Our robotics lab needs a small six-wheeled rover for navigation research and student courses, and it also has to look good on open days. We'd build it ourselves, about five a year. It runs on dry floors, paving and ramps up to 10 degrees, at about half a metre a second, for an hour and a half on a charge. It must turn on the spot and move straight sideways. All six wheels should stay on the ground with any one of them on a 40 mm block, and I'd like it to climb that block under its own power. Leave 100 mm clear under the body on level floor.

Keep it within 750 mm long, 650 mm wide with the wheels turned any way, and 450 mm high. One person has to lift it, so 12 kg at most without payload. The experiments on top change weekly and weigh up to 2 kg; nobody should have to drill for them. It carries our lidar (74 mm round, 40 high, scan plane 28 above its base, four M3 holes on a 56 mm circle), which must see all round over the bare rover, and our stereo camera (175 wide, 43 deep, 30 high, two M3 holes 36 apart underneath). Both ends should light up. One big stop button takes power off every motor. It charges without the battery coming out, and a broken wheel or steering drive comes off without opening the body.

Cost matters in the ordinary way: a middle-priced machine. We have the department workshop with lathes, mills, saws, presses, welding, a sheet-metal corner, filament printers and an electronics bench. Outside firms do casting, moulding, laser and water-jet cutting, powder printing, coating and circuit boards.

# The design

**1. What the ground does to it**

At the limits the rover weighs 12 + 2 = 14 kg, or 137 N: 23 N on each of six wheels. I size the running gear for two cases: the whole 137 N on one wheel or one pair, and an even share with every tyre dragging sideways at a friction of 0.8.

**2. Steer every wheel**

Skid steering saves six drives but can't move sideways. On the spot it would also drag four end wheels: 4 × 23 × 0.8 × 0.25 m = 18 N m, which asks about 1 N m of each wheel motor. So each wheel steers ±90° about an upright axis through the middle of its tyre. Traction then has no lever on the steering.

**3. Links instead of springs**

On springs that sink 40 mm under their share, a middle wheel on a 40 mm block carries about 23 N more than its neighbours. Pivoted beams share the load by geometry. The middle and rear wheel on each side hang on a bogie, and each front wheel on a rocker. A bar balances the two rockers, so the body rests on three points. With the mass in the middle, each wheel carries a sixth.

**4. Wheel spacing and travel**

- Tyres are 132 mm in diameter and 66 wide, 250 apart along the rover, on a 410 track. A turned tyre sweeps a radius of √(66² + 32²) = 73 mm, so neighbours never meet.
- A 40 mm block tilts a bogie by asin(40/250) = 9.2°. It can tilt 20° with the middle wheel up and 30° with the rear wheel up; the rockers have 20.6° and 22°. Within these ends the tyres steer clear of the balance links.
- Polyurethane buffers on pins in the beams land on wings of the pivot blocks.

**5. Beams and pivots**

The beams are 40 × 20 × 1.5 tube. Each turns on an axle in two flanged 608 bearings, 36.5 mm apart between centres. With all the weight on one rear wheel and its bogie on the stop, the buffer pushes back with 137 × 164 / 34.6 = 650 N. The outer bearing then takes (137 × 113.5 + 650 × 33) / 36.5 = 1,010 N, inside its static rating of about 1,370 N.

The axle is the tight spot. With all the weight on one front wheel and its rocker at the end of its travel, the balance link adds 375 N. The 8 mm journal then sees (137 × 77 + 375 × 15) / 50.3 = 322 MPa. That decides for 7075-T6, which yields near 500 MPa.

**6. Balance bar under the floor**

A bar across the deck would take the payload's place, and a geared cross-shaft would run through the electronics. The bar swings under the floor instead. With all the weight on one front wheel and its rocker at the end of its travel, the link pushes 137 × 156 / 57 = 375 N. The bar's 7.4 × 15 mm root then sees 375 × 109 / 277 = 148 MPa, where 6061-T6 yields near 270. The links step 14 mm inboard, out of the steered middle tyre's way.

**7. Steering units**

Turning a wheel on the spot at twice its share takes 46 × 0.8 × 0.016 m = 0.6 N m. The servo gives 1.0 rated and 2.9 stalled, at 270°/s.

Hanging the fork on the servo's shaft would put 18 N × 196 mm = 3.5 N m of bending on it. So the fork runs in two bearings 41 mm apart, and the servo only turns it.

- Two 3 mm struts outboard carry the torque down. At stall each bends to about 46 × 25 / 10.5 = 110 MPa.
- Two legs inboard carry the wheel. With 137 N on it they see 137 × 49 / 144 = 47 MPa.
- Two M5 bolts hold each unit to its beam. They pull on aluminium sleeves, because nylon tabs would creep under them.

**8. Wheels**

A 10° ramp takes 137 × sin 10° = 24 N plus about 7 N of rolling drag, or 0.34 N m a wheel. The 36 mm gear motor gives 0.6 rated and 1.2 peak at 80 rpm, which is 0.55 m/s.

The motor sits inside the wheel, in a carrier with two 40 × 50 × 6 bearings that take the ground load. Three pins in rubber bushes drive the wheel disc, so the gearbox shaft gives torque only; at peak each pin carries 1.2 / (3 × 0.0135) = 30 N. O-rings keep the outer bearing rings from creeping in warm nylon.

**9. Frame and top**

A folded box would need new holes for each experiment. Slotted 20 mm aluminium profile takes slot nuts anywhere, so two top rails, 120 mm apart, are both frame and payload mount. Behind the lidar 129 mm of each is free. The lidar scans at 374 mm, above the camera's top at 355.

**10. Lit ends**

Each end has 13 clear acrylic ribs in a printed comb. An LED strip behind their roots shines into them, and their edges glow. Two rods hold each row, so no rib needs a screw.

**11. Power, stop and leads**

- A 14.4 V, 6.7 Ah pack feeds the wheels directly. A 12 V, 20 A converter feeds the servos, which draw 6 × 2.7 = 16.2 A all stalled.
- The stop button drops a relay and a set of transistors in series. Either one cuts all twelve motors.
- Leads leave the body through slit grommets, lie on the beams, and have slack for full lock. They plug in at both ends.

**Making, at five a year**

No piece repays steel tooling.
- PA12, powder printed: wheel, steering and link parts, deck and end covers. Bearing seats are printed with stock and machined, related seats in one set-up.
- PETG, filament printed: side panels, combs, battery tray, clamp rings and nose plates.
- Tyres: polyurethane poured in a printed mould, which serves 30 tyres a year.
- Aluminium: profile, angle and beam tube sawn and drilled; blocks, hubs, axles and pins milled or turned; floor, legs and struts laser cut.
- Acrylic ribs: laser cut.

Motors, servos, bearings, ball bushes, buffers, battery, computer, converter, fan, buttons, sensors and fasteners are bought, as the wheel chocks will be.

**Assembly and service**

1. Bolt up floor, cross members, lower rails and posts, with slot nuts in place. Add pivots and balance bar.
2. Fit fan and electronics tray, slide on the top rails and side decks, and add the side panels.
3. Build wheels and steering units aside, bolt them to the beams and the beams to their axles, and hang the links.
4. Plug in the leads and close the grommets.
5. Fit the other decks, lidar and camera, then the ends.
6. Fit the battery from below, behind four screws.

A wheel comes off its legs by four screws, and unplugs behind its hub cover. A steering unit comes off its beam by two bolts and their sleeves, and its servo unplugs once the lid is out. Charging is through a socket in the rear deck.

**Check against the brief**

- Size: met. 647 long and 557 wide at the widest steering angles, 386 high, against 750, 650 and 450.
- Mass: to be weighed. The budget is 9.5 kg; adding up the pieces gives nearer 10.9, of the 12 allowed.
- Payload 2 kg without drilling: met. One taller than 66 mm blocks part of the lidar's view.
- Lidar view over the bare rover: met, by 19 mm. Its four M3 screws sit on the 56 mm circle.
- Camera: met, screwed to a bracket on the rails by two M3 screws 36 mm apart.
- Ground clearance: met, 131 mm under the balance bar on level floor, where 100 is asked.
- Speed: met, 0.55 m/s. Ramp: met on torque, 0.34 of 0.6 N m.
- Turning on the spot and moving sideways: met, with ±90° on every wheel.
- Run time: 96 Wh / 60 W = 1.6 h, to be tested, because the 60 W is an estimate.
- Wheels on the ground with one on a 40 mm block: met. The worst is a middle wheel, where the body's own tilt brings the bogie's 9.2° to about 11°, against 20°.
- Climbing that block: to be tested. A wheel at the edge needs 23 × 0.066 × 0.92 = 1.4 N m against a peak of 1.2, so the others must push. The bogie pivot is 178 mm up on 125 mm arms, so traction above 0.7 of its load can rear it. The forces with each wheel in turn at the edge must be worked out before release; if they fall short, it needs stronger motors or lower bogie pivots.
- Stop: met for the twelve drive motors; the small fans and the lidar run on. There is no holding brake, so the rover can creep on a ramp. Two rubber chocks, not in the model yet, are to come with each rover and be taken along to every ramp; whoever stops it there must hold it, against 24 N at most, until they lie below its wheels. Both points stay open until the lab accepts them; if it doesn't, the button must cut the fans and lidar too, and the wheel motors need holding brakes.
- Lit ends, charging in place, outside repairs: met.
- Cost: not costed; the parts list has to be priced to show a middle-priced machine.
- Looks: for the lab to judge.

Other weak spots: the axle has a sharp corner at its shoulder, which must get a radius that clears the bearing; its fatigue life then needs a test. On each side one stop pin's head passes the side panel's ledge with 0.4 mm to spare, which a printed panel can use up, so the ledge must be cut back there. The body isn't sealed.

design.py (build123d, millimetres) builds the pieces and their assembly, and ends with product, the parts list, where each made piece names the folder of its shop programs. Its other words: bodies: what moves as one, the first standing still; joins: how the copies of a body hold; joints: a tree, each at 0 in the pose drawn; stops: copies that meet at the end of a range; loops: pins that close a linkage; rolls: how it runs on the floor; cables: drawn only; order: each copy with the way it comes from, and how far; show: about six seconds of the product at work; along: threaded on before the wire is fixed; carries: the load of its use; yearly: how many are made in a year; spec: the ratings, loads, sizes and flows of such a product; drives: what moves each axis; tools: tool points with their payload; tolerances: datums, sizes and fits that matter, by piece. Part 1 of 4:

FILE: design.py
"""A six-wheeled rover with hub drives, six steering servos, two bogies and two rockers on a differential bar.

The front is -x and the left side is -y. On a steering unit +y points inboard; on a wheel +z points outboard.
"""

import math

from build123d import *


# Running gear
WHEEL_STEP = 250
TRACK = 410
PIVOT_X = WHEEL_STEP / 2
PIVOT_Z = 178
BEAM_Y = 143
BEAM_W, BEAM_H, BEAM_WALL, BEAM_R = 20, 40, 1.5, 0.5
BEAM_OUT = BEAM_Y + BEAM_W / 2
ROCKER_TAIL = 22
PLUG_W, PLUG_H = BEAM_W - 2 * BEAM_WALL - 0.4, BEAM_H - 2 * BEAM_WALL - 0.4  # slides in the bore of the beams
STEER_RANGE = 90
ROCKER_RANGE, BOGIE_RANGE = (-20.6, 22), (-20, 30)  # negative lifts the wheel in front; at both ends every tyre steers clear of the drop links
CABLE_D, TIES_X, WRAP_Z, LEG_WRAP_Z = 4, (-195, 57, 205), 176, 104
WHEEL_ANGLES = (182, 339, 313, 0, 0, 313)

# Wheel
TYRE_R, TYRE_W = 66, 66
LUGS, LUG_H, LUG_W, LUG_SWEEP = 30, 2, 2.2, 23  # the sweep of a chevron in degrees
TREAD_T = 2
BEAD_IN, BEAD_OUT = 27, 30
BEAD_SQUEEZE, TYRE_STRETCH = 0.8, 0.4  # the beads are drawn free, and are squeezed by a fifth
RIM_R, RIM_BORE_R, RIM_LIP_R = 47, 45, 49.5
RING_D, RING_BORE, RING_T = 105, 83, 3
RING_SCREWS, RING_SCREW_R = 8, 44
DISC_T = 3
HUB_SCREWS, HUB_SCREW_R = 3, 13.5
HUB_D, HUB_T, HUB_BOSS_D, HUB_BOSS_H, SET_SCREW_ANGLE = 34, 6, 14, 3, 60
DRIVE_PIN, DRIVE_BUSH = (6, 3.2, 5), (10, 5.8, 3.5)  # outside, bore and length of the coupling's pins and rubber bushes
HUB_SEAT, HUB_GAP = BEAD_OUT + RING_T - DRIVE_PIN[2], 1
WHEEL_BEARING = (40, 50, 6)  # 6708
WHEEL_BEARINGS_AT, END_FLOAT = (-21, 11.5), 0.3
CARRIER_NOSE = WHEEL_BEARINGS_AT[1] + WHEEL_BEARING[2] + END_FLOAT
CREEP_RING, CREEP_GROOVE = (49.5, 1.5), (52.3, 2)  # O-ring, bore and cord, and its groove, diameter and width
RETAINER_D, RETAINER_T = 43, 1.5
MOTOR_D, MOTOR_L, MOTOR_FACE = 36, 65, 14.5
MOTOR_PILOT, MOTOR_SCREW_R, SHAFT_D, SHAFT_FLAT = 22, 14, 8, 3  # 36 mm planetary gearbox face
COVER_SEAT, COVER_FACE, COVER_D, COVER_BOSS_D, COVER_T = -34, -55, 82, 66, 3
COVER_SCREWS, COVER_SCREW_R = 8, 36.5

# Steering unit
UNIT_W, UNIT_NOSE = 50, 22
UNIT_REACH = TRACK / 2 - BEAM_Y
TAB_T = 4
HOUSING_Z = PIVOT_Z - BEAM_H / 2 - TAB_T
HOUSING_H, LID_T, LID_STEP = 42, 2, 24
LID_Z, HOUSING_WALL = HOUSING_Z + HOUSING_H, 2
UNIT_BOLT_X = 15
SLEEVE_D, SLEEVE_WALL, SLEEVE_HOLE, SLEEVE_NIP = 7, 0.8, 7.1, 0.1  # each tab is nipped so far before the bolt bears on its sleeve
LID_SCREW_X, LID_SCREWS_Y = 17, (19, 45)
CABLE_SLOT = (20, 31)
KING_BEARING = (15, 24, 5, 26, 1.1)  # F6802; the housing rests on its flange
KING_Z = HOUSING_Z - KING_BEARING[4]
TOP_BEARING = (25, 32, 4)  # 6705, flush in the lid
TOP_BEARING_Z = LID_Z + LID_T - TOP_BEARING[2]
LID_PILOT_D, LID_PILOT_H, LID_PLAY = 38, 3.5, 0.05
SERVO_L, SERVO_W, SERVO_H, SERVO_NOSE = 45.2, 24.7, 35, 10.1  # 45 mm serial bus servo
SERVO_SCREW, SERVO_SCREW_SEAT, SERVO_SOCKETS_Y = (10.25, 29), 2.5, 17
CHEEK_GAP, CHEEKS_Y = SERVO_W + 0.2, (25, 34)
HORN_D, HORN_T, HORN_SCREW_R, HORN_GAP, HORN_SCREW_SINK = 20, 3.5, 7, 0.5, 4
SERVO_Z = TOP_BEARING_Z - HORN_GAP - SERVO_H
NOSE_PLATE_W, NOSE_PLATE_Z, NOSE_SCREW_X, NOSE_SCREW_Y, NOSE_SCREWS_Z = 18, 10, 11.5, -18.5, (14, 34)
HORN_PLATE_Z, HORN_PLATE_T, HORN_PLATE_W, HORN_PLATE_R, HORN_PLATE_L, HORN_PLATE_EDGE = 202, 8, 24, 14, 31, 4
HORN_HOLE_D, HORN_HOLES_R, HORN_HOLES_DEPTH = 3, 10.5, 6
FORK_T = 3
STRUT_IN, STRUT_OUT, STRUT_SCREWS = 28, 35, (24, 17)
STRUT_FOOT, STRUT_FOOT_SCREW = 5, 9
PLATE_Z, PLATE_T, PLATE_OUT, PLATE_IN = 147, 9, 29, 25
PLATE_SCREWS = (21, -18)
SPIGOT_SHOULDER_D = 17.5
LEG_W, LEG_R, LEG_SCREW_Z = 12, 28, 12
LEG_SCREW_V = COVER_FACE + LEG_W / 2

# Pivots
BLOCK_OUT, BLOCK_L, BLOCK_W, BLOCK_H = 130, 40, 28, 36
BLOCK_EAR_T, BLOCK_CHEEK, CHANNEL_PLAY, CHANNEL_END, CHANNEL_R = 11, 5, 0.15, 7, 4.5  # two cheeks straddle the cross member
BLOCK_SCREWS_Y = (99, 111)
PIVOT_BEARING = (8, 22, 7, 25, 1.5)  # F608: bore, outside, width, flange diameter, flange width
AXLE_D, AXLE_FLATS, AXLE_KEY_L, AXLE_COLLAR_D, AXLE_THREAD_L, AXLE_TAP_L = 16, 14, 12, 12, 13, 15
AXLE_END = BEAM_OUT - BEAM_WALL
AXLE_SHOULDER = BLOCK_OUT + PIVOT_BEARING[4]
FLANGE_FLOAT = 0.5  # between a pair of flanged bearings and their seat, so that the nut pulls on the spacer and never through the balls
AXLE_NUT = BLOCK_OUT - BLOCK_L - PIVOT_BEARING[4] - FLANGE_FLOAT
SPACER_D = 12
PIVOT_SPACER_L = AXLE_SHOULDER - AXLE_NUT - 2 * PIVOT_BEARING[2]
STOP_DROP = 20  # a stop pin sinks so far below its pivot before its buffer lands on a wing of the block
ROCKER_STOP = round(-STOP_DROP / math.sin(math.radians(ROCKER_RANGE[1])), 1)  # along the beam, from the pivot
BOGIE_STOPS = [round(-STOP_DROP / math.sin(math.radians(end)), 1) for end in BOGIE_RANGE]
STOP_PIN_D, STOP_PIN_BORE, STOP_PIN_L, STOP_PIN_HEAD = 10, 7, 32, (13, 1.2)  # pressed in until it meets the outer wall
STOP_BUFFER_D, STOP_BUFFER_L = 18, 13
WING_TOP, WING_ROOT, WING_TIP, WINGS = -STOP_DROP - STOP_BUFFER_D / 2, 8, 4, (62, 39)

# Differential
LINK_X, LINK_Z = -74, 204
LINK_W, LINK_T = 18, 8
LINK_EYE_T, LINK_CRANK, LINK_KNEES = 5.6, 14, (22, 42)  # below the beam's middle the link steps inboard, out of the steered tyre's way
NECK_W, NECK_BOSS_R, CLEVIS_GAP, CLEVIS_SINK_D, CLEVIS_SINK = 18, 11, 11, 11, 2
BALL_BUSH = (5, 14, 6, 4, 10)  # GE5: bore, outside, ball width, ring width, ball diameter
BALL_SEAT_D, BALL_PLAY = 8, 0.2
SNAP_WIRE, SNAP_GAP, SNAP_GROOVE_W = 1, 5, 1.1  # round wire snap ring DIN 7993 B14 and its groove
SNAP_GROOVE_D, SNAP_Z = BALL_BUSH[1] + SNAP_WIRE, (BALL_BUSH[3] + SNAP_WIRE) / 2
SNAP_GROOVE_Z = SNAP_Z + SNAP_WIRE / 2 - SNAP_GROOVE_W - LINK_CRANK
BAR_Z, BAR_T, BAR_HUB_D, BAR_HUB_L, BAR_ROOT_H, BAR_TIP = 142, 10, 22, 28, 15, 7.4  # the arms are as thick as their square tips
BAR_BALL_Y = BEAM_Y - LINK_CRANK
BAR_END = BAR_BALL_Y - BALL_BUSH[2] / 2
LINK_L = LINK_Z - BAR_Z
BAR_BEARING = (8, 16, 5, 18, 1.1)  # F688
BAR_SPACER_D, BAR_SPACER_L = 13, BAR_T + 2 * (BAR_BEARING[4] - BAR_BEARING[2]) + FLANGE_FLOAT
BAR_STACK = BAR_SPACER_L + 2 * BAR_BEARING[2]
HANGER_GAP = BAR_STACK + 2 * BAR_SPACER_L
HANGER_LEG, HANGER_T, HANGER_L, HANGER_SCREW = 25, 2, 136, 15
BAR_NOTCH_Y, BAR_NOTCH_W = 56, 18

# Frame: 20 mm profile with a 6 mm slot
PROFILE, SLOT_W, SLOT_LIP, SLOT_ROOM, SLOT_DEPTH, CORE_D = 20, 6.2, 1.6, 12, 6.1, 4.2
RAIL_Y, RAIL_TOP, RAIL_FRONT, RAIL_REAR = 60, 308, 150, 132
FLOOR_Z, FLOOR_T, FLOOR_X, FLOOR_Y = PIVOT_Z - BLOCK_H / 2, 1, 172, 106
UNDER_FLOOR = FLOOR_Z - FLOOR_T
SUNK_D = 9  # counterbore for an M5 cap screw
CROSS_L, LOWER_L = 236, 2 * PIVOT_X + PROFILE
TRAY_Z = FLOOR_Z + PROFILE
POST_L, POST_TAP = RAIL_TOP - PROFILE - TRAY_Z, 18

# Electrics
BATTERY = (135, 76, 19)
BATTERY_X, BATTERY_Y, BATTERY_WALL, DOOR_T, DOOR_SCREW_X = 39, -5.5, 2, 2.4, 60
BOX, BOX_H, BOX_PLAY = (140, 92), 12, 1
TRAY_T, TRAY_X, TRAY_END, TRAY_BOSS_H, TRAY_SCREW_X, CLAMP_T = 2, 108, 128, 6.5, 98, 5
BOARD_Z, BOARD_T, BOARD_CORNER = TRAY_Z + TRAY_T + TRAY_BOSS_H, 1.6, 2
COMPUTER, COMPUTER_X, COMPUTER_HOLES = (100, 79), -68, (86, 58)
CONVERTER, CONVERTER_X, CONVERTER_HOLES = (38, 70), 7, (30, 62)
POWER_BOARD, POWER_BOARD_X, POWER_HOLES = (104, 90), 81, (86, 82)
DRIVE_BOARD, DRIVE_BOARD_Y, DRIVE_HOLES = (130, 44), 69, (122, 36)
POWER_PLUGS = {"battery": (-28, 37), "converter": (-42, 6), "wheels right": (-42, 19), "wheels left": (-42, -7), "charger": (27, 40), "computer": (-32, -39), "logic left": (-22, -39),
               "logic right": (-12, -39), "link": (1, -39), "nose light": (16, -39), "tail light": (30, -39), "fan": (47, -24), "stop": (47, -8), "main button": (47, 22)}
DRIVE_PLUGS = {"wheels": (-57, 0), "servos": (-17, -15), "logic": (49, -17), "link": (59, 0)}
CHANNEL_PITCH, CHANNEL_PLUGS_Y, CHANNEL_PLUG_X, PLUG_TOP = 36, 17, 8, 9.8  # each channel: a wheel plug at -x, a servo plug at +x
BATTERY_LEAD, BATTERY_PLUG, BATTERY_PLUG_AT = (-20, 44), (24.5, 8.2, 15.6), (52, 39.3)
FAN, FAN_T, FAN_X, FAN_HOLES = 30, 10, 152, 24

# Body shell; sections are (y, height over the rails), from the middle outward
SKIN = 2
DECK_SECTION = [(0, -8), (34, -8), (48, 0), (80, 0), (116, -26)]
TAIL_SECTION = [(0, -30), (24, -30), (44, -22), (94, -22), (120, -46)]
NOSE_SECTION = [(0, -25), (25, -25), (40, -22), (66, -22), (112, -50)]
CREASES = (8, 6, 14)
DECK_X, DECK_REAR, DECK_FRONT, TAIL_X, NOSE_X = 112, 164, 170, 251, 298
SEAM = 0.2
DECK_SCREW_Z = 275
DECK_HOLE, SHOULDER_SEAM_Y = (21, 27, 34), 98
UNDERTRAY_ROOT = [(0, 1), (17, 1), (43, -1), (77, -1), (94, 0)]  # heights over the floor
UNDERTRAY_TIP = [(0, -3.5), (17, -3.5), (43, -17.5), (77, -17.5), (94, -11)]
UNDERTRAY_X = 260
PANEL_Y, PANEL_T, PANEL_L, PANEL_TOP, PANEL_BAND = 106.5, 2.4, 170.5, 278, 6
PANEL_SCREWS = ((12, 185), (166, 204), (60, 270))
GROMMETS_X, GROMMET_Z, GROMMET_D, GROMMET_NECK = (45, 100), 187, 14, 10
COMB_T, COMB_Y, COMB_BAR = 2, 114, 10
COMB_FACE = FLOOR_X + COMB_T
COMB_SLOT = (12, 100)  # heights over the floor
RIB_RODS_Z, RIB_ROD_X, RIB_ROD_D = (22, 90), -7.5, 3
LED_Z, LED_SCREW_Y, LED_HOLDER_T = 56, 100, 6
COMB_FOOT = (167, 84)
COMB_SCREW_Y, COMB_SCREW_Z = 22.5, 268
COVER_LUGS_Y, COVER_LUG_Z, UNDERTRAY_LUG_Y, UNDERTRAY_LUG_Z = (22.5, 67.5), 285, 67.5, 166
RIB_T, RIB_PITCH, RIB_NOTCH_X = 2.5, 15, 218
RIB_PLAY, RIB_PINCH, TOOTH_T, TOOTH_L, TOOTH_GRIP, NOSE_TEETH_X, TAIL_TEETH_X = 0.3, 0.06, 0.9, 6, 4, 272, 236
RIB_PLACES = {"centre": (-1, 0, 1), "inner": (-2, 2), "main": (-5, -4, -3, 3, 4, 5), "outer": (-6, 6)}
TAIL_RIB_TIPS = {"centre": 262, "inner": 264, "main": 266, "outer": 261}
NOSE_RAKE = 6
NOSE_CHIN = (45, 40)  # where the nose starts to rise, and how high
NOSE_RIB_TIPS = {"centre": 295, "inner": 294, "main": 292, "outer": 286}

# On the deck
FOOT_T = 5.5
LIDAR_X, LIDAR_D, LIDAR_H, LIDAR_SCREW_R = -32, 74, 40, 28
PEDESTAL_H, PEDESTAL_T, PEDESTAL_SCREW_X = 38, 4, 26
ADAPTER, ADAPTER_AT, ADAPTER_ANGLE = (56, 26, 26), (-26, -3), 40
CAMERA, CAMERA_X, CAMERA_SCREW_Y, CAMERA_SOCKET_Z, CAMERA_SLOPE = (43, 175, 30), -163.5, 18, 11, 5
CAMERA_BACK, CAMERA_PLUG = CAMERA_X + CAMERA[0] / 2 + 1.5, (9, 12, 12)
CAMERA_LEAD_X = CAMERA_BACK + CAMERA_PLUG[0] / 2
CAMERA_DROP = CAMERA[0] * math.tan(math.radians(CAMERA_SLOPE))
USB_WAY = (10, 18)  # passes a moulded USB-A plug
BRACKET_X, BRACKET_H, BRACKET_T, BRACKET_SCREWS_X = -125, 17, 5, (-11, 5)
STOP_X, STOP_HEAD_D, STOP_COLLAR_D, STOP_TRAVEL, STOP_PANEL = 134, 39, 33, 4, 4
BUTTON_X, BUTTON_PANEL = 150, 3.5
CHARGER_X, CHARGER_Y, CHARGER_PANEL = 140, 95, 3.5

# Holes
M3_CLEAR, M4_CLEAR, M5_CLEAR, M8_CLEAR = 3.4, 4.5, 5.5, 8.4
LEAD_IN = 0.3
PRESS, PRESS_BEARING, PRESS_IN_PLASTIC = 0.03, 0.015, 0.08  # interference on the diameter
PILOT, SMALL_PILOT, SMALL_CLEAR = 2.3, 1.7, 2.5  # for 2.9 and 2.2 mm tapping screws

UP, DOWN, EAST, WEST, NORTH, SOUTH = (0, 0, 1), (0, 0, -1), (1, 0, 0), (-1, 0, 0), (0, 1, 0), (0, -1, 0)
SIDES = (-1, 1)
CUT = Mode.SUBTRACT


# ---------------------------------------------------------------- features


def outline(points, plane=Plane.XY):
    """A closed sketch through (x, y) corners; (x, y, r) is a rounded corner."""
    with BuildSketch(plane) as sketch:
        with BuildLine():
            Polyline([p[:2] for p in points], close=True)
        make_face()
        for x, y, r in (p for p in points if len(p) == 3):
            fillet(sketch.vertices().sort_by_distance((x, y, 0))[0], r)
    return sketch.sketch


def prism(points, plane, depth, mode=Mode.ADD, taper=0):
    extrude(outline(points, plane), amount=depth, dir=plane.z_dir, taper=taper, mode=mode)


def turned(points, mode=Mode.ADD):
    """(radius, z) corners, turned about z."""
    revolve(outline(points, Plane.XZ), Axis.Z, mode=mode)


def block(x, y, z, mode=Mode.ADD):
    with Locations(tuple(sum(span) / 2 for span in (x, y, z))):
        Box(*(abs(b - a) for a, b in (x, y, z)), mode=mode)


def facing(at, way):
    return Location(Plane(at, z_dir=way))


def boss(d, places, length, way=UP, mode=Mode.ADD):
    with Locations(*[facing(at, way) for at in places]):
        Cylinder(d / 2, length, align=(Align.CENTER, Align.CENTER, Align.MIN), mode=mode)


def holes(d, places, depth, way=UP):
    boss(d, places, depth, way, CUT)


def tapped(d, at, way, depth, drilled, core):
    """A blind tapped hole: the thread at its major diameter, then the tap drill with its point."""
    holes(d, [at], depth, way)
    holes(core, [at], drilled, way)
    with Locations(facing(Vector(at) + Vector(way) * drilled, way)):
        Cone(core / 2, 0, 0.3 * core, align=(Align.CENTER, Align.CENTER, Align.MIN), mode=CUT)


def polar(r, count, z=0, start=0):
    return [(r * math.cos(math.radians(a)), r * math.sin(math.radians(a)), z) for a in (start + 360 * k / count for k in range(count))]


def grid(pitch, z=0, x=0, y=0):
    return [(x + i * pitch[0] / 2, y + j * pitch[1] / 2, z) for i in SIDES for j in SIDES]


def both_ways(half):
    """A half outline on the +x side, and its mirror image."""
    return half + [(-p[0], *p[1:]) for p in half[::-1]]


def sleeve(outside, bore, length, edge=0.3):
    with BuildPart() as part:
        boss(outside, [(0, 0, 0)], length)
        if edge:
            chamfer(part.edges().filter_by(GeomType.CIRCLE), edge)
        holes(bore, [(0, 0, 0)], length)
    return part.part


# ---------------------------------------------------------------- wheel


def make_tyre():
    """Airless, in polyurethane rubber of 80 Shore A, poured in a printed mould."""
    crown, side = TYRE_R - LUG_H, TYRE_W / 2
    with BuildPart() as lug:
        tooth = [(crown - 3, LUG_W / 2 + 1.3), (crown - 0.3, LUG_W / 2 + 1.3), (TYRE_R, LUG_W / 2)]
        tooth += [(x, -y) for x, y in tooth[::-1]]
        loft([outline(tooth, Plane.XY.offset(k * (side - 1) / 4).rotated((0, 0, LUG_SWEEP * (0.5 - abs(k) / 4)))) for k in range(-4, 5)], ruled=True)
    with BuildPart() as tyre:
        recess = RING_D / 2 + 0.3
        outer = [(RIM_R - TYRE_STRETCH, BEAD_OUT), (recess, BEAD_OUT), (recess, side), (crown, side, 4)]
        turned(outer + [(r, -z, *f) for r, z, *f in outer[::-1]])
        with PolarLocations(0, LUGS):
            add(lug.part)
        inner = [(RIM_R - 1, BEAD_IN - BEAD_SQUEEZE), (recess - 1, BEAD_IN - BEAD_SQUEEZE), (recess + 4, side - TREAD_T), (crown - TREAD_T, side - TREAD_T, 4.5)]
        turned(inner + [(r, -z, *f) for r, z, *f in inner[::-1]], CUT)
    return tyre.part


def make_rim():
    seat, width = WHEEL_BEARING[1] - PRESS_IN_PLASTIC, WHEEL_BEARING[2]
    low, high = WHEEL_BEARINGS_AT[0], WHEEL_BEARINGS_AT[1] + width
    with BuildPart() as rim:
        turned([(RIM_BORE_R, -TYRE_W / 2), (RING_D / 2, -TYRE_W / 2, 1), (RING_D / 2, -BEAD_OUT), (RIM_R, -BEAD_OUT), (RIM_R, -BEAD_IN), (RIM_LIP_R - 1, -BEAD_IN),
                (RIM_R, 3 - BEAD_IN), (RIM_R, BEAD_IN - 4), (RIM_LIP_R, BEAD_IN - 1), (RIM_LIP_R, BEAD_IN), (RIM_BORE_R, BEAD_IN)])
        r = seat / 2  # bearing tube and web
        turned([(r + 0.5, low), (r + 3, low), (r + 3, 0), (RIM_R - 1, 0), (RIM_R - 1, 2), (r + 3, 2), (r + 3, high), (r + 0.5, high), (r, high - 0.5),
                (r, high - width), (r - 1.2, high - width), (r - 1.2, high - width - 1.5), (r + 1.3, high - width - 3), (r + 1.3, low + width + 3), (r - 1.2, low + width + 1.5),
                (r - 1.2, low + width), (r, low + width), (r, low + 0.5)])
        holes(CREEP_GROOVE[0], [(0, 0, z + (width - CREEP_GROOVE[1]) / 2) for z in WHEEL_BEARINGS_AT], CREEP_GROOVE[1])  # O-rings keep the outer rings from creeping when the nylon is warm
        holes(16, polar(35.5, RING_SCREWS, 0, 180 / RING_SCREWS), 2.5)
        with BuildSketch(*[Plane(at, UP, at) for at in polar(RIM_R - 6, RING_SCREWS, 0, 180 / RING_SCREWS)]):  # windows under the tyre
            with Locations((-11.5, 0), (11.5, 0)):
                RectangleRounded(17, 28, 5)
        extrude(amount=7, mode=CUT)
        boss(5.6, polar(RING_SCREW_R, RING_SCREWS, BEAD_IN), 12, DOWN)
        holes(SMALL_PILOT, polar(RING_SCREW_R, RING_SCREWS, BEAD_IN), 10, DOWN)
        with Locations(Rot(0, 0, SET_SCREW_ANGLE)):  # lets the key reach the hub's set screw
            block((RIM_BORE_R - 1, RIM_LIP_R + 1), (-3, 3), (HUB_SEAT - HUB_T, BEAD_IN), CUT)
    return rim.part


def make_wheel_disc():
    """Driven by three pins in rubber bushes, so that the gearbox's shaft gives torque and takes no load."""
    r, face, back = RING_BORE / 2 - 0.2, DISC_T + RING_T, HUB_SEAT + HUB_GAP - BEAD_IN
    with BuildPart() as disc:
        turned([(0, 0), (RIM_R - 0.2, 0), (RIM_R - 0.2, DISC_T), (r, DISC_T), (r, face), (0, face)])
        holes(8.4, polar(RING_SCREW_R, RING_SCREWS, DISC_T), RING_T)
        turned([(0, 0), (r - 1.5, 0), (r - 2.5, face - 2), (0, face - 2)], CUT)
        boss(DRIVE_BUSH[0] + 5, polar(HUB_SCREW_R, HUB_SCREWS, back), face - back)
        holes(DRIVE_BUSH[0] - 0.3, polar(HUB_SCREW_R, HUB_SCREWS), face - 1)
        holes(DRIVE_PIN[0] + 1.4, polar(HUB_SCREW_R, HUB_SCREWS), face)
        holes(SMALL_CLEAR, polar(RING_SCREW_R, RING_SCREWS), DISC_T)
    return disc.part


def make_clamp_ring():
    with BuildPart() as ring:
        turned([(RING_BORE / 2, 0), (RING_D / 2, 0), (RING_D / 2, RING_T, 1.5), (RING_BORE / 2, RING_T)])
        boss(8, polar(RING_SCREW_R, RING_SCREWS), RING_T)
        holes(SMALL_CLEAR, polar(RING_SCREW_R, RING_SCREWS), RING_T)
        holes(4.8, polar(RING_SCREW_R, RING_SCREWS, RING_T - 1), 1)
    return ring.part


def make_drive_hub():
    """The drive pins stand on it at z = 0; bored for the 8 mm motor shaft"""
    r, low = HUB_D / 2, -HUB_T - HUB_BOSS_H
    with BuildPart() as hub:
        turned([(SHAFT_D / 2, low), (HUB_BOSS_D / 2, low), (HUB_BOSS_D / 2, -HUB_T), (r, -HUB_T), (r, -0.3), (r - 0.3, 0), (SHAFT_D / 2, 0)])
        holes(3, polar(HUB_SCREW_R, HUB_SCREWS), HUB_T, DOWN)
        holes(4, [(0, 0, -HUB_T / 2)], r, polar(1, 1, 0, SET_SCREW_ANGLE)[0])
    return hub.part


def make_motor_carrier():
    """Holds the gear motor and carries both wheel bearings; its flange runs 0.8 clear of the rim as a dust seal"""
    r, low, bore = (WHEEL_BEARING[0] + PRESS) / 2, WHEEL_BEARINGS_AT[0], MOTOR_D / 2 + 0.25
    flange, drum, pilot = low - 5, COVER_D / 2, (MOTOR_PILOT + 0.05) / 2
    with BuildPart() as carrier:
        turned([(pilot, CARRIER_NOSE), (r - 0.5, CARRIER_NOSE), (r, CARRIER_NOSE - 0.5), (r, low), (r + 1.5, low), (r + 1.5, flange + 2.5),
                (RIM_BORE_R - 0.8, flange + 2.5), (RIM_BORE_R - 0.8, flange), (drum, flange), (drum, COVER_SEAT), (drum - 2, COVER_SEAT), (drum - 2, flange),
                (bore + 0.5, flange), (bore, flange + 0.5), (bore, MOTOR_FACE), (pilot + 0.4, MOTOR_FACE), (pilot, MOTOR_FACE + 0.4)])
        boss(6.8, polar(COVER_SCREW_R, COVER_SCREWS, COVER_SEAT), flange - COVER_SEAT)
        holes(PILOT, polar(COVER_SCREW_R, COVER_SCREWS, COVER_SEAT), 8)
        holes(M3_CLEAR, polar(MOTOR_SCREW_R, 4, MOTOR_FACE, 45), CARRIER_NOSE - MOTOR_FACE)
    return carrier.part


def make_bearing_retainer():
    with BuildPart() as retainer:
        boss(RETAINER_D, [(0, 0, 0)], RETAINER_T)
        holes(MOTOR_PILOT - 1, [(0, 0, 0)], RETAINER_T)
        holes(M3_CLEAR, polar(MOTOR_SCREW_R, 4, 0, 45), RETAINER_T)
    return retainer.part


def make_hub_cover():
    r, flat, flange = COVER_BOSS_D / 2, UNIT_W / 2, COVER_SEAT - COVER_T
    with BuildPart() as room:
        turned([(0, COVER_FACE + 2), (r - 3, COVER_FACE + 2), (r - 2, COVER_FACE + 3), (r - 2, COVER_SEAT + 2), (0, COVER_SEAT + 2)])
        for s in SIDES:
            block((s * (flat - 2), s * r), (-r, r), (COVER_FACE, flange + 1), CUT)
            holes(7, [(s * flat, t * LEG_SCREW_Z, LEG_SCREW_V) for t in SIDES], 10.5, (-s, 0, 0))
    with BuildPart() as cover:
        turned([(0, COVER_FACE), (r - 2, COVER_FACE), (r, COVER_FACE + 2), (r, flange), (COVER_D / 2, flange, 1), (COVER_D / 2, COVER_SEAT), (r - 0.2, COVER_SEAT),
                (r - 0.2, COVER_SEAT + 1.5), (r - 0.7, COVER_SEAT + 2), (0, COVER_SEAT + 2)])
        for s in SIDES:
            block((s * flat, s * (r + 1)), (-r, r), (COVER_FACE, flange), CUT)
        add(room.part, mode=CUT)
        for s in SIDES:
            holes(PILOT, [(s * flat, t * LEG_SCREW_Z, LEG_SCREW_V) for t in SIDES], 11, (-s, 0, 0))
        holes(3.2, polar(COVER_SCREW_R, COVER_SCREWS, flange), COVER_T)
        holes(6, [(0, 0, COVER_FACE)], 2)
    return cover.part


# ---------------------------------------------------------------- steering unit


def unit_plan(end, inset=0, z=0):
    """The housing seen from above: a round nose with a flat, and straight sides as far as y = end."""
    with BuildSketch(Plane.XY.offset(z)) as plan:
        Circle(UNIT_W / 2 - inset)
        Rectangle(UNIT_W - 2 * inset, end - inset, align=(Align.CENTER, Align.MIN))
        with Locations((0, -SERVO_NOSE - 0.5 if inset else -UNIT_NOSE)):
            Rectangle(UNIT_W, UNIT_W, align=(Align.CENTER, Align.MAX), mode=CUT)
    return plan.sketch


UNIT_BOLTS = [(s * UNIT_BOLT_X, UNIT_REACH, 0) for s in SIDES]
LID_SCREWS = [(s * LID_SCREW_X, y) for y in LID_SCREWS_Y for s in SIDES]


def make_steering_housing():
    """Carries the lower bearing, and centres the lid, which carries the upper one."""
    back, top, wall = UNIT_REACH - BEAM_W / 2, HOUSING_H, HOUSING_WALL
    seat, bed, side, shelf = KING_BEARING[1] - PRESS_IN_PLASTIC, KING_BEARING[2] - 1, UNIT_W / 2 - 1, top - LID_PILOT_H - 1.5
    with BuildPart() as housing:
        extrude(unit_plan(back), amount=top)
        block((-UNIT_W / 2, UNIT_W / 2), (back, back + BEAM_W), (0, TAB_T))
        holes(SLEEVE_HOLE, UNIT_BOLTS, TAB_T)
        extrude(unit_plan(back, wall, bed), amount=shelf - bed, mode=CUT)  # the inside
        block((wall - UNIT_W / 2, UNIT_W / 2 - wall), (KING_BEARING[3] / 2 + 2, back - wall), (wall, top), CUT)
        block((-SERVO_W / 2 - 0.5, SERVO_W / 2 + 0.5), (-SERVO_NOSE - 0.5, back - wall), (bed, top), CUT)
        for x, y in LID_SCREWS:
            boss(7, [(x, y, top)], 12, DOWN)
            block((x, math.copysign(side, x)), (y - 4.5, y + 1.5), (top - 12, top))
            block((x - 1, x + 1), (LID_SCREWS_Y[0] - 5, back), (0, TAB_T + 1))
        holes(LID_PILOT_D + LID_PLAY, [(0, 0, top)], LID_PILOT_H + 0.3, DOWN)
        turned([(0, 0), (seat / 2 + 0.4, 0), (seat / 2, 0.4), (seat / 2, bed), (seat / 2 + 1, bed), (seat / 2 + 1, top - 1), (LID_PILOT_D / 2 - 0.5, top - 1), (LID_PILOT_D / 2 + 0.5, top), (0, top)], CUT)
        block((-NOSE_PLATE_W / 2, NOSE_PLATE_W / 2), (-UNIT_NOSE, -SERVO_NOSE), (NOSE_PLATE_Z, top), CUT)
        for s in SIDES:
            with BuildSketch(Plane.YZ.offset(s * NOSE_SCREW_X)):
                with Locations(*[(NOSE_SCREW_Y, z) for z in NOSE_SCREWS_Z]):
                    SlotCenterToCenter(8, 4.6)
            extrude(amount=s * UNIT_W / 2, mode=CUT)
            holes(SMALL_CLEAR, [(s * NOSE_SCREW_X, NOSE_SCREW_Y, z) for z in NOSE_SCREWS_Z], 4, (-s, 0, 0))
        holes(PILOT, [(x, y, top) for x, y in LID_SCREWS], 10, DOWN)
    return housing.part


def make_steering_lid():
    """The servo hangs from it by its tail, keyed between two cheeks; its nose follows its own shaft."""
    back, top, w = UNIT_REACH - BEAM_W / 2, LID_T + TAB_T, CHEEK_GAP / 2
    seat, shoulder, servo = (TOP_BEARING[1] - PRESS_IN_PLASTIC) / 2, TOP_BEARING_Z - LID_Z, SERVO_Z + SERVO_H - LID_Z
    with BuildPart() as lid:
        extrude(unit_plan(back), amount=LID_T)
        block((-UNIT_W / 2, UNIT_W / 2), (LID_STEP, back + BEAM_W), (LID_T, top))
        boss(LID_PILOT_D, [(0, 0, 0)], LID_PILOT_H, DOWN)  # pilot, bearing seat and servo bed
        block((-w - 0.4, w + 0.4), (-SERVO_NOSE - 0.5, LID_PILOT_D), (-LID_PILOT_H, shoulder), CUT)
        turned([(0, -LID_PILOT_H), (seat - 1, -LID_PILOT_H), (seat - 1, shoulder), (seat, shoulder), (seat, LID_T - 0.4), (seat + 0.4, LID_T), (0, LID_T)], CUT)
        prism(both_ways([(w + 2.5, 0), (w + 2.5, servo - 6), (w + 0.8, servo - 6), (w, servo - 4.5), (w, servo)]), Plane.XZ.offset(-CHEEKS_Y[1]), CHEEKS_Y[1] - CHEEKS_Y[0])
        block((-LID_SCREW_X + 5, LID_SCREW_X - 5), (SERVO_SCREW[1] + 7, back - 4), (0, top - 2), CUT)
        holes(SMALL_CLEAR, [(s * SERVO_SCREW[0], SERVO_SCREW[1], servo) for s in SIDES], top - servo)
        holes(4.8, [(s * SERVO_SCREW[0], SERVO_SCREW[1], SERVO_SCREW_SEAT) for s in SIDES], TAB_T)
        holes(SLEEVE_HOLE, UNIT_BOLTS, top)
        holes(3.2, [(x, y, 0) for x, y in LID_SCREWS], top)
        holes(6, [(x, y, LID_T + 0.5) for x, y in LID_SCREWS[2:]], TAB_T)
        with BuildSketch():
            with Locations(*[(s * CABLE_SLOT[0], CABLE_SLOT[1]) for s in SIDES]):
                RectangleRounded(5, 11, 1.5)
        extrude(amount=top, mode=CUT)
    return lid.part


def make_nose_plate():
    w = NOSE_PLATE_W / 2 - 0.15
    with BuildPart() as plate:
        block((-w, w), (-UNIT_NOSE + 0.4, -SERVO_NOSE - 4), (NOSE_PLATE_Z, HOUSING_H - 0.2))
        block((-4, 4), (-UNIT_NOSE, -UNIT_NOSE + 1.2), (NOSE_PLATE_Z + 3, HOUSING_H - 6), CUT)
        holes(LID_PILOT_D + 0.8, [(0, 0, HOUSING_H)], LID_PILOT_H + 0.5, DOWN)
        holes(SMALL_PILOT, [(-w, NOSE_SCREW_Y, z) for z in NOSE_SCREWS_Z], 2 * w, EAST)
    return plate.part


def horn_plan():
    with BuildSketch() as plan:
        Circle(HORN_PLATE_R)
        Rectangle(HORN_PLATE_W, HORN_PLATE_L, align=(Align.CENTER, Align.MAX))
        fillet(plan.vertices().group_by(Axis.Y)[1], 6)
    return plan.sketch


JOURNAL_D, JOURNAL_SHOULDER_D, HORN_SEAT_D = TOP_BEARING[0] + 0.01, 27, HORN_D + 0.05
JOURNAL_END = TOP_BEARING_Z - HORN_PLATE_Z


def make_horn_plate():
    """Its journal runs in the upper bearing, and the servo's horn is centred in the journal's end."""
    r, shoulder = JOURNAL_D / 2, JOURNAL_END + TOP_BEARING[2]
    with BuildPart() as plate:
        extrude(horn_plan(), amount=HORN_PLATE_T)
        fillet(plate.edges().group_by(Axis.Y)[0].sort_by(Axis.Z)[-1], HORN_PLATE_EDGE)
        turned([(0, 0), (JOURNAL_SHOULDER_D / 2, 0), (JOURNAL_SHOULDER_D / 2, shoulder), (r, shoulder), (r, JOURNAL_END + 0.4), (r - 0.4, JOURNAL_END), (HORN_SEAT_D / 2 + 0.4, JOURNAL_END),
                (HORN_SEAT_D / 2, JOURNAL_END + 0.4), (HORN_SEAT_D / 2, JOURNAL_END + HORN_T), (0, JOURNAL_END + HORN_T)])
        holes(M3_CLEAR, polar(HORN_SCREW_R, 4, JOURNAL_END, 45), HORN_PLATE_T - JOURNAL_END)
        holes(6, polar(HORN_SCREW_R, 4, HORN_PLATE_T, 45), HORN_SCREW_SINK, DOWN)
        holes(HORN_HOLE_D, polar(HORN_HOLES_R, 4, HORN_PLATE_T), HORN_HOLES_DEPTH, DOWN)
        holes(6, [(0, 0, JOURNAL_END)], HORN_PLATE_T - JOURNAL_END)
        holes(3, [(-HORN_PLATE_W / 2, -v, HORN_PLATE_T / 2) for v in STRUT_SCREWS], HORN_PLATE_W, EAST)
    return plate.part


def make_strut():
    """Flat: x is outboard from the steering axis, y is up from the base plate's screws. Two screws at each end keep the fork square."""
    top, foot = HORN_PLATE_Z + HORN_PLATE_T - PLATE_Z, PLATE_T / 2
    under, tip = top - HORN_PLATE_T - 0.5, STRUT_SCREWS[1] - 4
    with BuildPart() as strut:
        prism([(STRUT_FOOT, -foot, 2), (STRUT_OUT, -foot, 3), (STRUT_OUT, top, 9), (tip, top, 3), (tip, under, 3), (STRUT_IN, under, 2), (STRUT_IN, foot, 1.5), (STRUT_FOOT, foot, 2)], Plane.XY, FORK_T)
        holes(M3_CLEAR, [(v, 0, 0) for v in (PLATE_SCREWS[0], STRUT_FOOT_SCREW)] + [(v, top - HORN_PLATE_T / 2, 0) for v in STRUT_SCREWS], FORK_T)
    return strut.part


def make_leg():
    """Flat, with the axes of the strut."""
    w, axle, end = LEG_W / 2, TYRE_R - PLATE_Z, PLATE_OUT + 1
    low = axle - LEG_SCREW_Z - 10
    with BuildPart() as leg:
        prism([(end, -w, 3), (end, w, 3), (COVER_FACE, w, LEG_R), (COVER_FACE, low, 3), (COVER_FACE + LEG_W, low, 3), (COVER_FACE + LEG_W, -w, LEG_R - LEG_W)], Plane.XY, FORK_T)
        holes(M3_CLEAR, [(v, 0, 0) for v in PLATE_SCREWS] + [(LEG_SCREW_V, axle + s * LEG_SCREW_Z, 0) for s in SIDES], FORK_T)
    return leg.part


NOTCH_Y = 1  # the plate is notched from here outward, for the struts and their spacers
STRUT_SPACER_W, STRUT_SPACER_L = (UNIT_W - HORN_PLATE_W) / 2 - FORK_T, PLATE_OUT - STRUT_FOOT_SCREW - 3.5
PLATE_PLAN = both_ways([(UNIT_W / 2, PLATE_IN, 2), (UNIT_W / 2, -NOTCH_Y, 0.5), (HORN_PLATE_W / 2, -NOTCH_Y, 3.5), (HORN_PLATE_W / 2, -PLATE_OUT, 0.5)])
PLATE_POCKET = both_ways([(9.5, -5.5, 4), (9.5, 1.5, 2), (22.5, 1.5, 3.5), (22.5, 13.5, 3.5), (12, 13.5, 3), (12, PLATE_IN - 2.5, 3.5)])  # underneath
PLATE_POCKET_DEPTH = 7
PLATE_TAP, SPIGOT_D = 8, KING_BEARING[0] + 0.01


def make_base_plate():
    top, shoulder = PLATE_T / 2, KING_Z - PLATE_Z
    r, tip = SPIGOT_D / 2, shoulder + KING_BEARING[2]
    with BuildPart() as plate:
        prism(PLATE_PLAN, Plane.XY.offset(-top), PLATE_T)
        turned([(0, top), (SPIGOT_SHOULDER_D / 2, top), (SPIGOT_SHOULDER_D / 2, shoulder), (r, shoulder), (r, tip - 0.4), (r - 0.4, tip), (0, tip)])
        holes(3, [(-HORN_PLATE_W / 2, -v, 0) for v in (PLATE_SCREWS[0], STRUT_FOOT_SCREW)], HORN_PLATE_W, EAST)
        for s in SIDES:
            tapped(3, (s * UNIT_W / 2, -PLATE_SCREWS[1], 0), (-s, 0, 0), PLATE_TAP, PLATE_TAP + 2, 2.5)
        prism(PLATE_POCKET, Plane.XY.offset(-top), PLATE_POCKET_DEPTH, CUT)
    return plate.part


def make_strut_spacer():
    """Lets one screw clamp leg and strut to the base plate; x is outboard from the steering axis"""
    with BuildPart() as spacer:
        block((PLATE_OUT - STRUT_SPACER_L, PLATE_OUT), (-STRUT_SPACER_W / 2, STRUT_SPACER_W / 2), (-PLATE_T / 2, PLATE_T / 2))
        holes(M3_CLEAR, [(PLATE_SCREWS[0], -STRUT_SPACER_W / 2, 0)], STRUT_SPACER_W, NORTH)
    return spacer.part


SLEEVE_L, CAP_BOSS_D = BEAM_H + 2 * (TAB_T - SLEEVE_NIP), 10.5


def make_bolt_sleeve():
    """Dowels a steering unit to its beam, and takes the bolt's pull off the printed tabs and the tube; the bolt is tightened to 2 N m"""
    return sleeve(SLEEVE_D, SLEEVE_D - 2 * SLEEVE_WALL, SLEEVE_L)


def make_beam_cap():
    """Closes the tube at x = 0; the unit's two sleeves pass through its plug."""
    h, length = BEAM_H / 2 + TAB_T, UNIT_W / 2 + UNIT_BOLT_X + 6
    bolts = [(-UNIT_W / 2 + s * UNIT_BOLT_X, 0, -PLUG_H / 2) for s in SIDES]
    with BuildPart() as cap:
        block((0, 2), (-BEAM_W / 2, BEAM_W / 2), (-h, h))
        for y in (-6, 2, 10):
            prism([(2, -h), (7, 5 - h), (7, h - 5), (2, h)], Plane.XZ.offset(-y), 4)
        block((-2.5, 0), (-PLUG_W / 2, PLUG_W / 2), (-PLUG_H / 2, PLUG_H / 2))  # plug
        block((6 - length, 0), (-1, 1), (-PLUG_H / 2, PLUG_H / 2))
        boss(CAP_BOSS_D, bolts, PLUG_H)
        holes(SLEEVE_D + 0.5, bolts, PLUG_H)
    return cap.part


# ---------------------------------------------------------------- suspension

BEAM_REACH = PIVOT_X + UNIT_W / 2
ROCKER_BOLTS = [-PIVOT_X + s * UNIT_BOLT_X for s in SIDES]
BOGIE_BOLTS = ROCKER_BOLTS + [-x for x in ROCKER_BOLTS]


def beam(tail, bolts, stops):
    """Stock tube along x, its pivot at the origin, its outer wall toward -y."""
    with BuildPart() as tube:
        block((-BEAM_REACH, tail), (-BEAM_W / 2, BEAM_W / 2), (-BEAM_H / 2, BEAM_H / 2))
        fillet(tube.edges().filter_by(Axis.X), BEAM_R)
        block((-BEAM_REACH, tail), (BEAM_WALL - BEAM_W / 2, BEAM_W / 2 - BEAM_WALL), (BEAM_WALL - BEAM_H / 2, BEAM_H / 2 - BEAM_WALL), CUT)
        holes(M8_CLEAR, [(0, 0, 0)], BEAM_W, SOUTH)
        holes(AXLE_D, [(0, 0, 0)], BEAM_W, NORTH)
        holes(SLEEVE_HOLE, [(x, 0, -BEAM_H / 2) for x in bolts], BEAM_H)
        holes(STOP_PIN_D, [(x, 0, 0) for x in stops], BEAM_W, NORTH)
    return tube.part


def make_rocker_beam():
    return beam(ROCKER_TAIL, ROCKER_BOLTS, [ROCKER_STOP])


def make_bogie_beam():
    return beam(BEAM_REACH, BOGIE_BOLTS, BOGIE_STOPS)


def keyed_plug(start, end, stops):
    """A plug for the tube, with a hole that takes the axle's flats, and on a thin web a seat for each stop pin"""
    across = Plane.XZ.offset(-PLUG_W / 2)
    with BuildPart() as plug:
        prism([(start, -PLUG_H / 2, 1), (end, -PLUG_H / 2), (end, PLUG_H / 2), (start, PLUG_H / 2, 1)], across, PLUG_W)
        for x in stops:
            block((x, 0), (-1, 1), (-6, 6))
            prism([(x + u, *v) for u, *v in both_ways([(1.5, -PLUG_H / 2, 1), (1.5, PLUG_H / 2, 1)])], across, PLUG_W)
            boss(STOP_PIN_D + 5, [(x, -PLUG_W / 2, 0)], PLUG_W, NORTH)
            holes(STOP_PIN_D, [(x, -PLUG_W / 2, 0)], PLUG_W, NORTH)
        with BuildSketch(Plane.XZ):
            Circle(AXLE_D / 2 + 0.15)
            Rectangle(2 * AXLE_D, AXLE_FLATS + 0.3, mode=Mode.INTERSECT)
        extrude(amount=PLUG_W, both=True, mode=CUT)
        for s in SIDES:
            holes(AXLE_D + 0.3, [(0, s * (AXLE_KEY_L - BEAM_W / 2 + BEAM_WALL - 0.5), 0)], PLUG_W, (0, s, 0))
            block((start + 3, end - 3), (-PLUG_W, PLUG_W), (s * 11, s * 15), CUT)
    return plug.part


def make_gooseneck():
    x, z, r = LINK_X + PIVOT_X, LINK_Z - PIVOT_Z, NECK_BOSS_R
    root, neck, low, seat = ROCKER_TAIL, ROCKER_TAIL + 10, -BEAM_H / 2, (BALL_BUSH[2] + BALL_PLAY) / 2
    with BuildPart() as lever:
        add(keyed_plug(-12, root, [ROCKER_STOP]))
        prism([(root, low), (neck - 5, low), (neck, low + 8), (neck, z - 7, 7), (x, z - 7), (x, z + r), (root, z + r, 17)], Plane.XZ.offset(-NECK_W / 2), NECK_W)
        boss(2 * r, [(x, -NECK_W / 2, z)], NECK_W, NORTH)
        prism([(x - 12.5, z - 2 * r), (x + 2 * r, z - 2 * r), (x + 2 * r, z + 2 * r), (x - 4, z + 2 * r), (x - 4, z + r - 1), (x - 11, z + 5)], Plane.XZ.offset(-CLEVIS_GAP / 2), CLEVIS_GAP, CUT)
        for s in SIDES:
            with Locations(facing((x, s * seat, z), (0, s, 0))):  # two cones lead the ball in, and the screw draws them onto it
                Cone(BALL_SEAT_D / 2, CLEVIS_SINK_D / 2 + 1.5, CLEVIS_GAP / 2 - seat, align=(Align.CENTER, Align.CENTER, Align.MIN))
            holes(CLEVIS_SINK_D, [(x, s * NECK_W / 2, z)], CLEVIS_SINK, (0, -s, 0))
        holes(5.1, [(x, -NECK_W / 2, z)], NECK_W, NORTH)
    return lever.part


def make_bogie_insert():
    """Pushed down the tube until its tail meets the rear cap"""
    with BuildPart() as insert:
        add(keyed_plug(-12, 12, BOGIE_STOPS))
        tail = PIVOT_X - UNIT_BOLT_X - CAP_BOSS_D / 2
        block((BOGIE_STOPS[0] + STOP_PIN_D / 2 + 1, tail), (-1, 1), (-4, 4))
        block((tail - 1.5, tail), (-5, 5), (-4, 4))
    return insert.part

def make_drop_link():
    """Its upper eye is at the origin, and +z points outboard. Each bush sits on a shoulder; the clevis holds the upper one in, a snap ring the lower one."""
    r, t, eye = LINK_W / 2, LINK_T / 2, LINK_EYE_T / 2
    eyes, (upper, lower) = [(0, 0, 0), (0, -LINK_L, -LINK_CRANK)], LINK_KNEES
    with BuildPart() as link:
        prism([(r, eye), (-r, eye), (-r - 2, t), (-upper, t, 6), (-lower, t - LINK_CRANK, 6), (-LINK_L - r, t - LINK_CRANK), (-LINK_L - r, -eye - LINK_CRANK),
               (r - LINK_L, -eye - LINK_CRANK), (r + 2 - LINK_L, -t - LINK_CRANK), (4 - lower, -t - LINK_CRANK, 8), (5 - upper, -t, 6), (-r - 2, -t), (-r, -eye), (r, -eye)], Plane.YZ.offset(-r), LINK_W)
        with BuildSketch(Plane.XY.offset(t)):
            with Locations((0, -LINK_L / 2)):
                SlotCenterToCenter(LINK_L, LINK_W, rotation=90)
        extrude(amount=-LINK_T - LINK_CRANK, mode=Mode.INTERSECT)
        holes(BALL_BUSH[1] - 1.2, [(x, y, z - t) for x, y, z in eyes], LINK_T)
        holes(BALL_BUSH[1] - PRESS_IN_PLASTIC, [(x, y, z - BALL_BUSH[3] / 2) for x, y, z in eyes], t + BALL_BUSH[3] / 2)
        holes(SNAP_GROOVE_D, [(0, -LINK_L, SNAP_GROOVE_Z)], SNAP_GROOVE_W)
    return link.part


BLOCK_SEAT = UNDER_FLOOR - PIVOT_Z
BLOCK_BODY = both_ways([(BLOCK_W / 2, BLOCK_SEAT - BLOCK_CHEEK), (BLOCK_W / 2, BLOCK_W / 2, 13)])
BLOCK_CHANNEL = both_ways([((PROFILE + CHANNEL_PLAY) / 2, -BLOCK_L - 6, CHANNEL_R), ((PROFILE + CHANNEL_PLAY) / 2, -CHANNEL_END, CHANNEL_R)])


def block_ear(hand):
    """The block's outer end, with its long wing on the side of hand."""
    wings = [[(s * BLOCK_W / 2, WING_TOP - WING_ROOT, 20), (s * tip, WING_TOP - WING_TIP, 1), (s * tip, WING_TOP, 1), (s * BLOCK_W / 2, WING_TOP, 9), (s * BLOCK_W / 2, BLOCK_W / 2, 13)]
             for s, tip in zip((hand, -hand), WINGS)]
    return wings[0] + wings[1][::-1]


def make_pivot_block_right_hand():
    """The bore is z, the outer face z = 0. It sits astride the cross member, and the beam's buffers land on its wings"""
    with BuildPart() as part:
        prism(BLOCK_BODY, Plane.XY.offset(-BLOCK_L), BLOCK_L)
        prism(block_ear(1), Plane.XY.offset(-BLOCK_EAR_T), BLOCK_EAR_T)
        holes(PIVOT_BEARING[1] - PRESS_BEARING, [(0, 0, 0)], BLOCK_L, DOWN)
        chamfer(part.edges().filter_by(GeomType.CIRCLE).filter_by(lambda e: e.is_closed), LEAD_IN)
        prism(BLOCK_CHANNEL, Plane.XZ.offset(-BLOCK_SEAT), BLOCK_H, CUT)
        holes(5, [(0, 0, y - BLOCK_OUT) for y in BLOCK_SCREWS_Y], BLOCK_H, SOUTH)
    return part.part


def make_pivot_block_left_hand():
    with BuildPart() as part:
        add(mirror(make_pivot_block_right_hand(), Plane.YZ, mode=Mode.PRIVATE))
    return part.part


def make_stop_pin():
    """Its tip is z = 0; the head keeps the buffer on"""
    r, bore, (head, head_t) = (STOP_PIN_D + PRESS) / 2, STOP_PIN_BORE / 2, STOP_PIN_HEAD
    with BuildPart() as pin:
        turned([(bore, 0), (r - 0.5, 0), (r, 0.5), (r, STOP_PIN_L), (head / 2, STOP_PIN_L), (head / 2, STOP_PIN_L + head_t), (bore, STOP_PIN_L + head_t)])
    return pin.part


AXLE_HEAD, AXLE_JOURNAL = AXLE_END - AXLE_SHOULDER, AXLE_SHOULDER - AXLE_NUT
AXLE_TIP, AXLE_CENTRE = -AXLE_JOURNAL + 1 - AXLE_THREAD_L, 2.5
AXLE_PROFILE = [(3.2, AXLE_TIP), (4, AXLE_TIP + 0.8), (4, 0), (AXLE_COLLAR_D / 2, 0), (AXLE_COLLAR_D / 2, 0.6), (AXLE_D / 2 - 0.025, 1.5), (AXLE_D / 2 - 0.025, AXLE_HEAD - 0.5), (AXLE_D / 2 - 0.525, AXLE_HEAD)]


def make_pivot_axle():
    """Its shoulder at z = 0 bears on the outer bearing; M8 at both ends"""
    with BuildPart() as axle:
        turned([(0, AXLE_TIP + AXLE_CENTRE), (AXLE_CENTRE * math.tan(math.radians(30)), AXLE_TIP), *AXLE_PROFILE, (0, AXLE_HEAD)])
        tapped(8, (0, 0, AXLE_HEAD), DOWN, AXLE_TAP_L - 2, AXLE_TAP_L + 1, 6.8)
        for s in SIDES:
            block((-AXLE_D, AXLE_D), (s * AXLE_FLATS / 2, s * AXLE_D), (AXLE_HEAD - AXLE_KEY_L, AXLE_HEAD), CUT)
    return axle.part


def make_pivot_spacer():
    return sleeve(SPACER_D, 8.1, PIVOT_SPACER_L)


def make_bar_spacer():
    return sleeve(BAR_SPACER_D, 8.1, BAR_SPACER_L, 0)


BAR_HALF = [(BAR_END, -BAR_TIP / 2), (BAR_END, BAR_TIP / 2), (20, BAR_ROOT_H / 2, 12), (0, BAR_HUB_D / 2 + 0.3, 20)]
BAR_OUTLINE = BAR_HALF + [(-p[0], *p[1:]) for p in BAR_HALF[-2::-1]] + [(-20, -BAR_ROOT_H / 2, 12), (0, -BAR_HUB_D / 2 - 0.3, 20), (20, -BAR_ROOT_H / 2, 12)]
BAR_TAP = 11


def make_differential_bar():
    """Flat, along x"""
    with BuildPart() as bar:
        prism(BAR_OUTLINE, Plane.XY.offset(-BAR_T / 2), BAR_T)
        holes(BAR_BEARING[1] - PRESS_BEARING, [(0, 0, -BAR_T / 2)], BAR_T)
        chamfer(bar.edges().filter_by(GeomType.CIRCLE).filter_by(lambda e: e.is_closed), LEAD_IN)
        for s in SIDES:
            for t in SIDES:
                block((s * BAR_HUB_L / 2, s * BAR_END), (-BAR_HUB_D, BAR_HUB_D), (t * BAR_TIP / 2, t * BAR_T), CUT)
            tapped(5, (s * BAR_END, 0, 0), (-s, 0, 0), BAR_TAP, BAR_TAP + 3, 4.2)
    return bar.part


def make_bar_hanger():
    """Stock angle along x: one leg lies under the floor along y, the other hangs down along z"""
    with BuildPart() as hanger:
        prism([(0, 0), (HANGER_LEG, 0), (HANGER_LEG, HANGER_T), (HANGER_T, HANGER_T), (HANGER_T, HANGER_LEG), (0, HANGER_LEG)], Plane.YZ.offset(-HANGER_L / 2), HANGER_L)
        holes(8, [(0, 0, UNDER_FLOOR - BAR_Z)], HANGER_T, NORTH)
        holes(M4_CLEAR, [(s * RAIL_Y, HANGER_SCREW, 0) for s in SIDES], HANGER_T)
    return hanger.part


# ---------------------------------------------------------------- frame


def profile_outline():
    """20 x 20 slotted profile, slot 6."""
    h, lip, floor = PROFILE / 2, PROFILE / 2 - SLOT_LIP, PROFILE / 2 - SLOT_DEPTH
    half = [(h, h - 1), (h, SLOT_W / 2), (lip, SLOT_W / 2), (lip, SLOT_ROOM / 2), (floor + 3.2, SLOT_ROOM / 2), (floor, SLOT_ROOM / 2 - 3.2)]
    side = [(x, -y) for x, y in half] + half[::-1]
    return [(x * c - y * s, x * s + y * c) for c, s in ((1, 0), (0, 1), (-1, 0), (0, -1)) for x, y in side]


def profile(start, end, through=(), d=M5_CLEAR, sunk=False, tapped_ends=False):
    """A length along x, drilled upright at the places given; sunk: screw heads lie on the floor of the lower slot."""
    with BuildPart() as bar:
        prism(profile_outline(), Plane.YZ.offset(start), end - start)
        holes(CORE_D, [(start, 0, 0)], end - start, EAST)
        if through:
            holes(d, [(x, 0, -PROFILE / 2) for x in through], PROFILE)
        if sunk:
            holes(SUNK_D, [(x, 0, -PROFILE / 2) for x in through], SLOT_DEPTH)
        if tapped_ends:
            holes(5, [(start, 0, 0)], POST_TAP, EAST)
            holes(5, [(end, 0, 0)], POST_TAP, WEST)
    return bar.part


CROSS_HOLES = [s * y for s in SIDES for y in (RAIL_Y, *BLOCK_SCREWS_Y)]
KEY_HOLE_D = 3.5  # the key reaches the post's screw through the top rail


def make_cross_member():
    return profile(-CROSS_L / 2, CROSS_L / 2, CROSS_HOLES, sunk=True)


def make_lower_rail():
    return profile(-LOWER_L / 2, LOWER_L / 2, (-PIVOT_X, PIVOT_X))


def make_post():
    return profile(0, POST_L, tapped_ends=True)


def make_top_rail():
    return profile(-RAIL_FRONT, RAIL_REAR, (-PIVOT_X, PIVOT_X), KEY_HOLE_D)


HANGER_SCREWS = [(LINK_X + i * (HANGER_GAP / 2 + HANGER_SCREW), j * RAIL_Y) for i in SIDES for j in SIDES]
DOOR_SCREWS = [(BATTERY_X + i * DOOR_SCREW_X, j * RAIL_Y) for i in SIDES for j in SIDES]


def make_floor():
    """Notched for the pivot blocks and where the differential bar swings up; open for the battery and the fan"""
    edge, block_y = [(FLOOR_X, FLOOR_Y, 3)], BLOCK_OUT - BLOCK_L - 2
    for x, w, y in ((PIVOT_X, BLOCK_W + 1, block_y), (LINK_X, BAR_NOTCH_W, BAR_NOTCH_Y), (-PIVOT_X, BLOCK_W + 1, block_y)):
        edge += [(x + w / 2, FLOOR_Y, 2), (x + w / 2, y, 1.5), (x - w / 2, y, 1.5), (x - w / 2, FLOOR_Y, 2)]
    edge += [(-FLOOR_X, FLOOR_Y, 3)]
    with BuildPart() as floor:
        prism(edge + [(x, -y, r) for x, y, r in edge[::-1]], Plane.XY, FLOOR_T)
        with BuildSketch():
            with Locations((BATTERY_X, 0)):
                RectangleRounded(BOX[0] + 2 * BOX_PLAY, BOX[1] + 2 * BOX_PLAY, 2)
            with Locations((FAN_X, 0)):
                for x, length in ((-10, 16), (-5, 24), (0, 26), (5, 24), (10, 16)):
                    with Locations((x, 0)):
                        SlotOverall(length, 3.4, rotation=90)
        extrude(amount=FLOOR_T, mode=CUT)
        holes(M5_CLEAR, grid((2 * PIVOT_X, 2 * RAIL_Y)), FLOOR_T)
        holes(M4_CLEAR, [(x, y, 0) for x, y in HANGER_SCREWS + DOOR_SCREWS], FLOOR_T)
        holes(M3_CLEAR, grid([2 * v for v in COMB_FOOT]) + grid((FAN_HOLES, FAN_HOLES), x=FAN_X), FLOOR_T)
    return floor.part
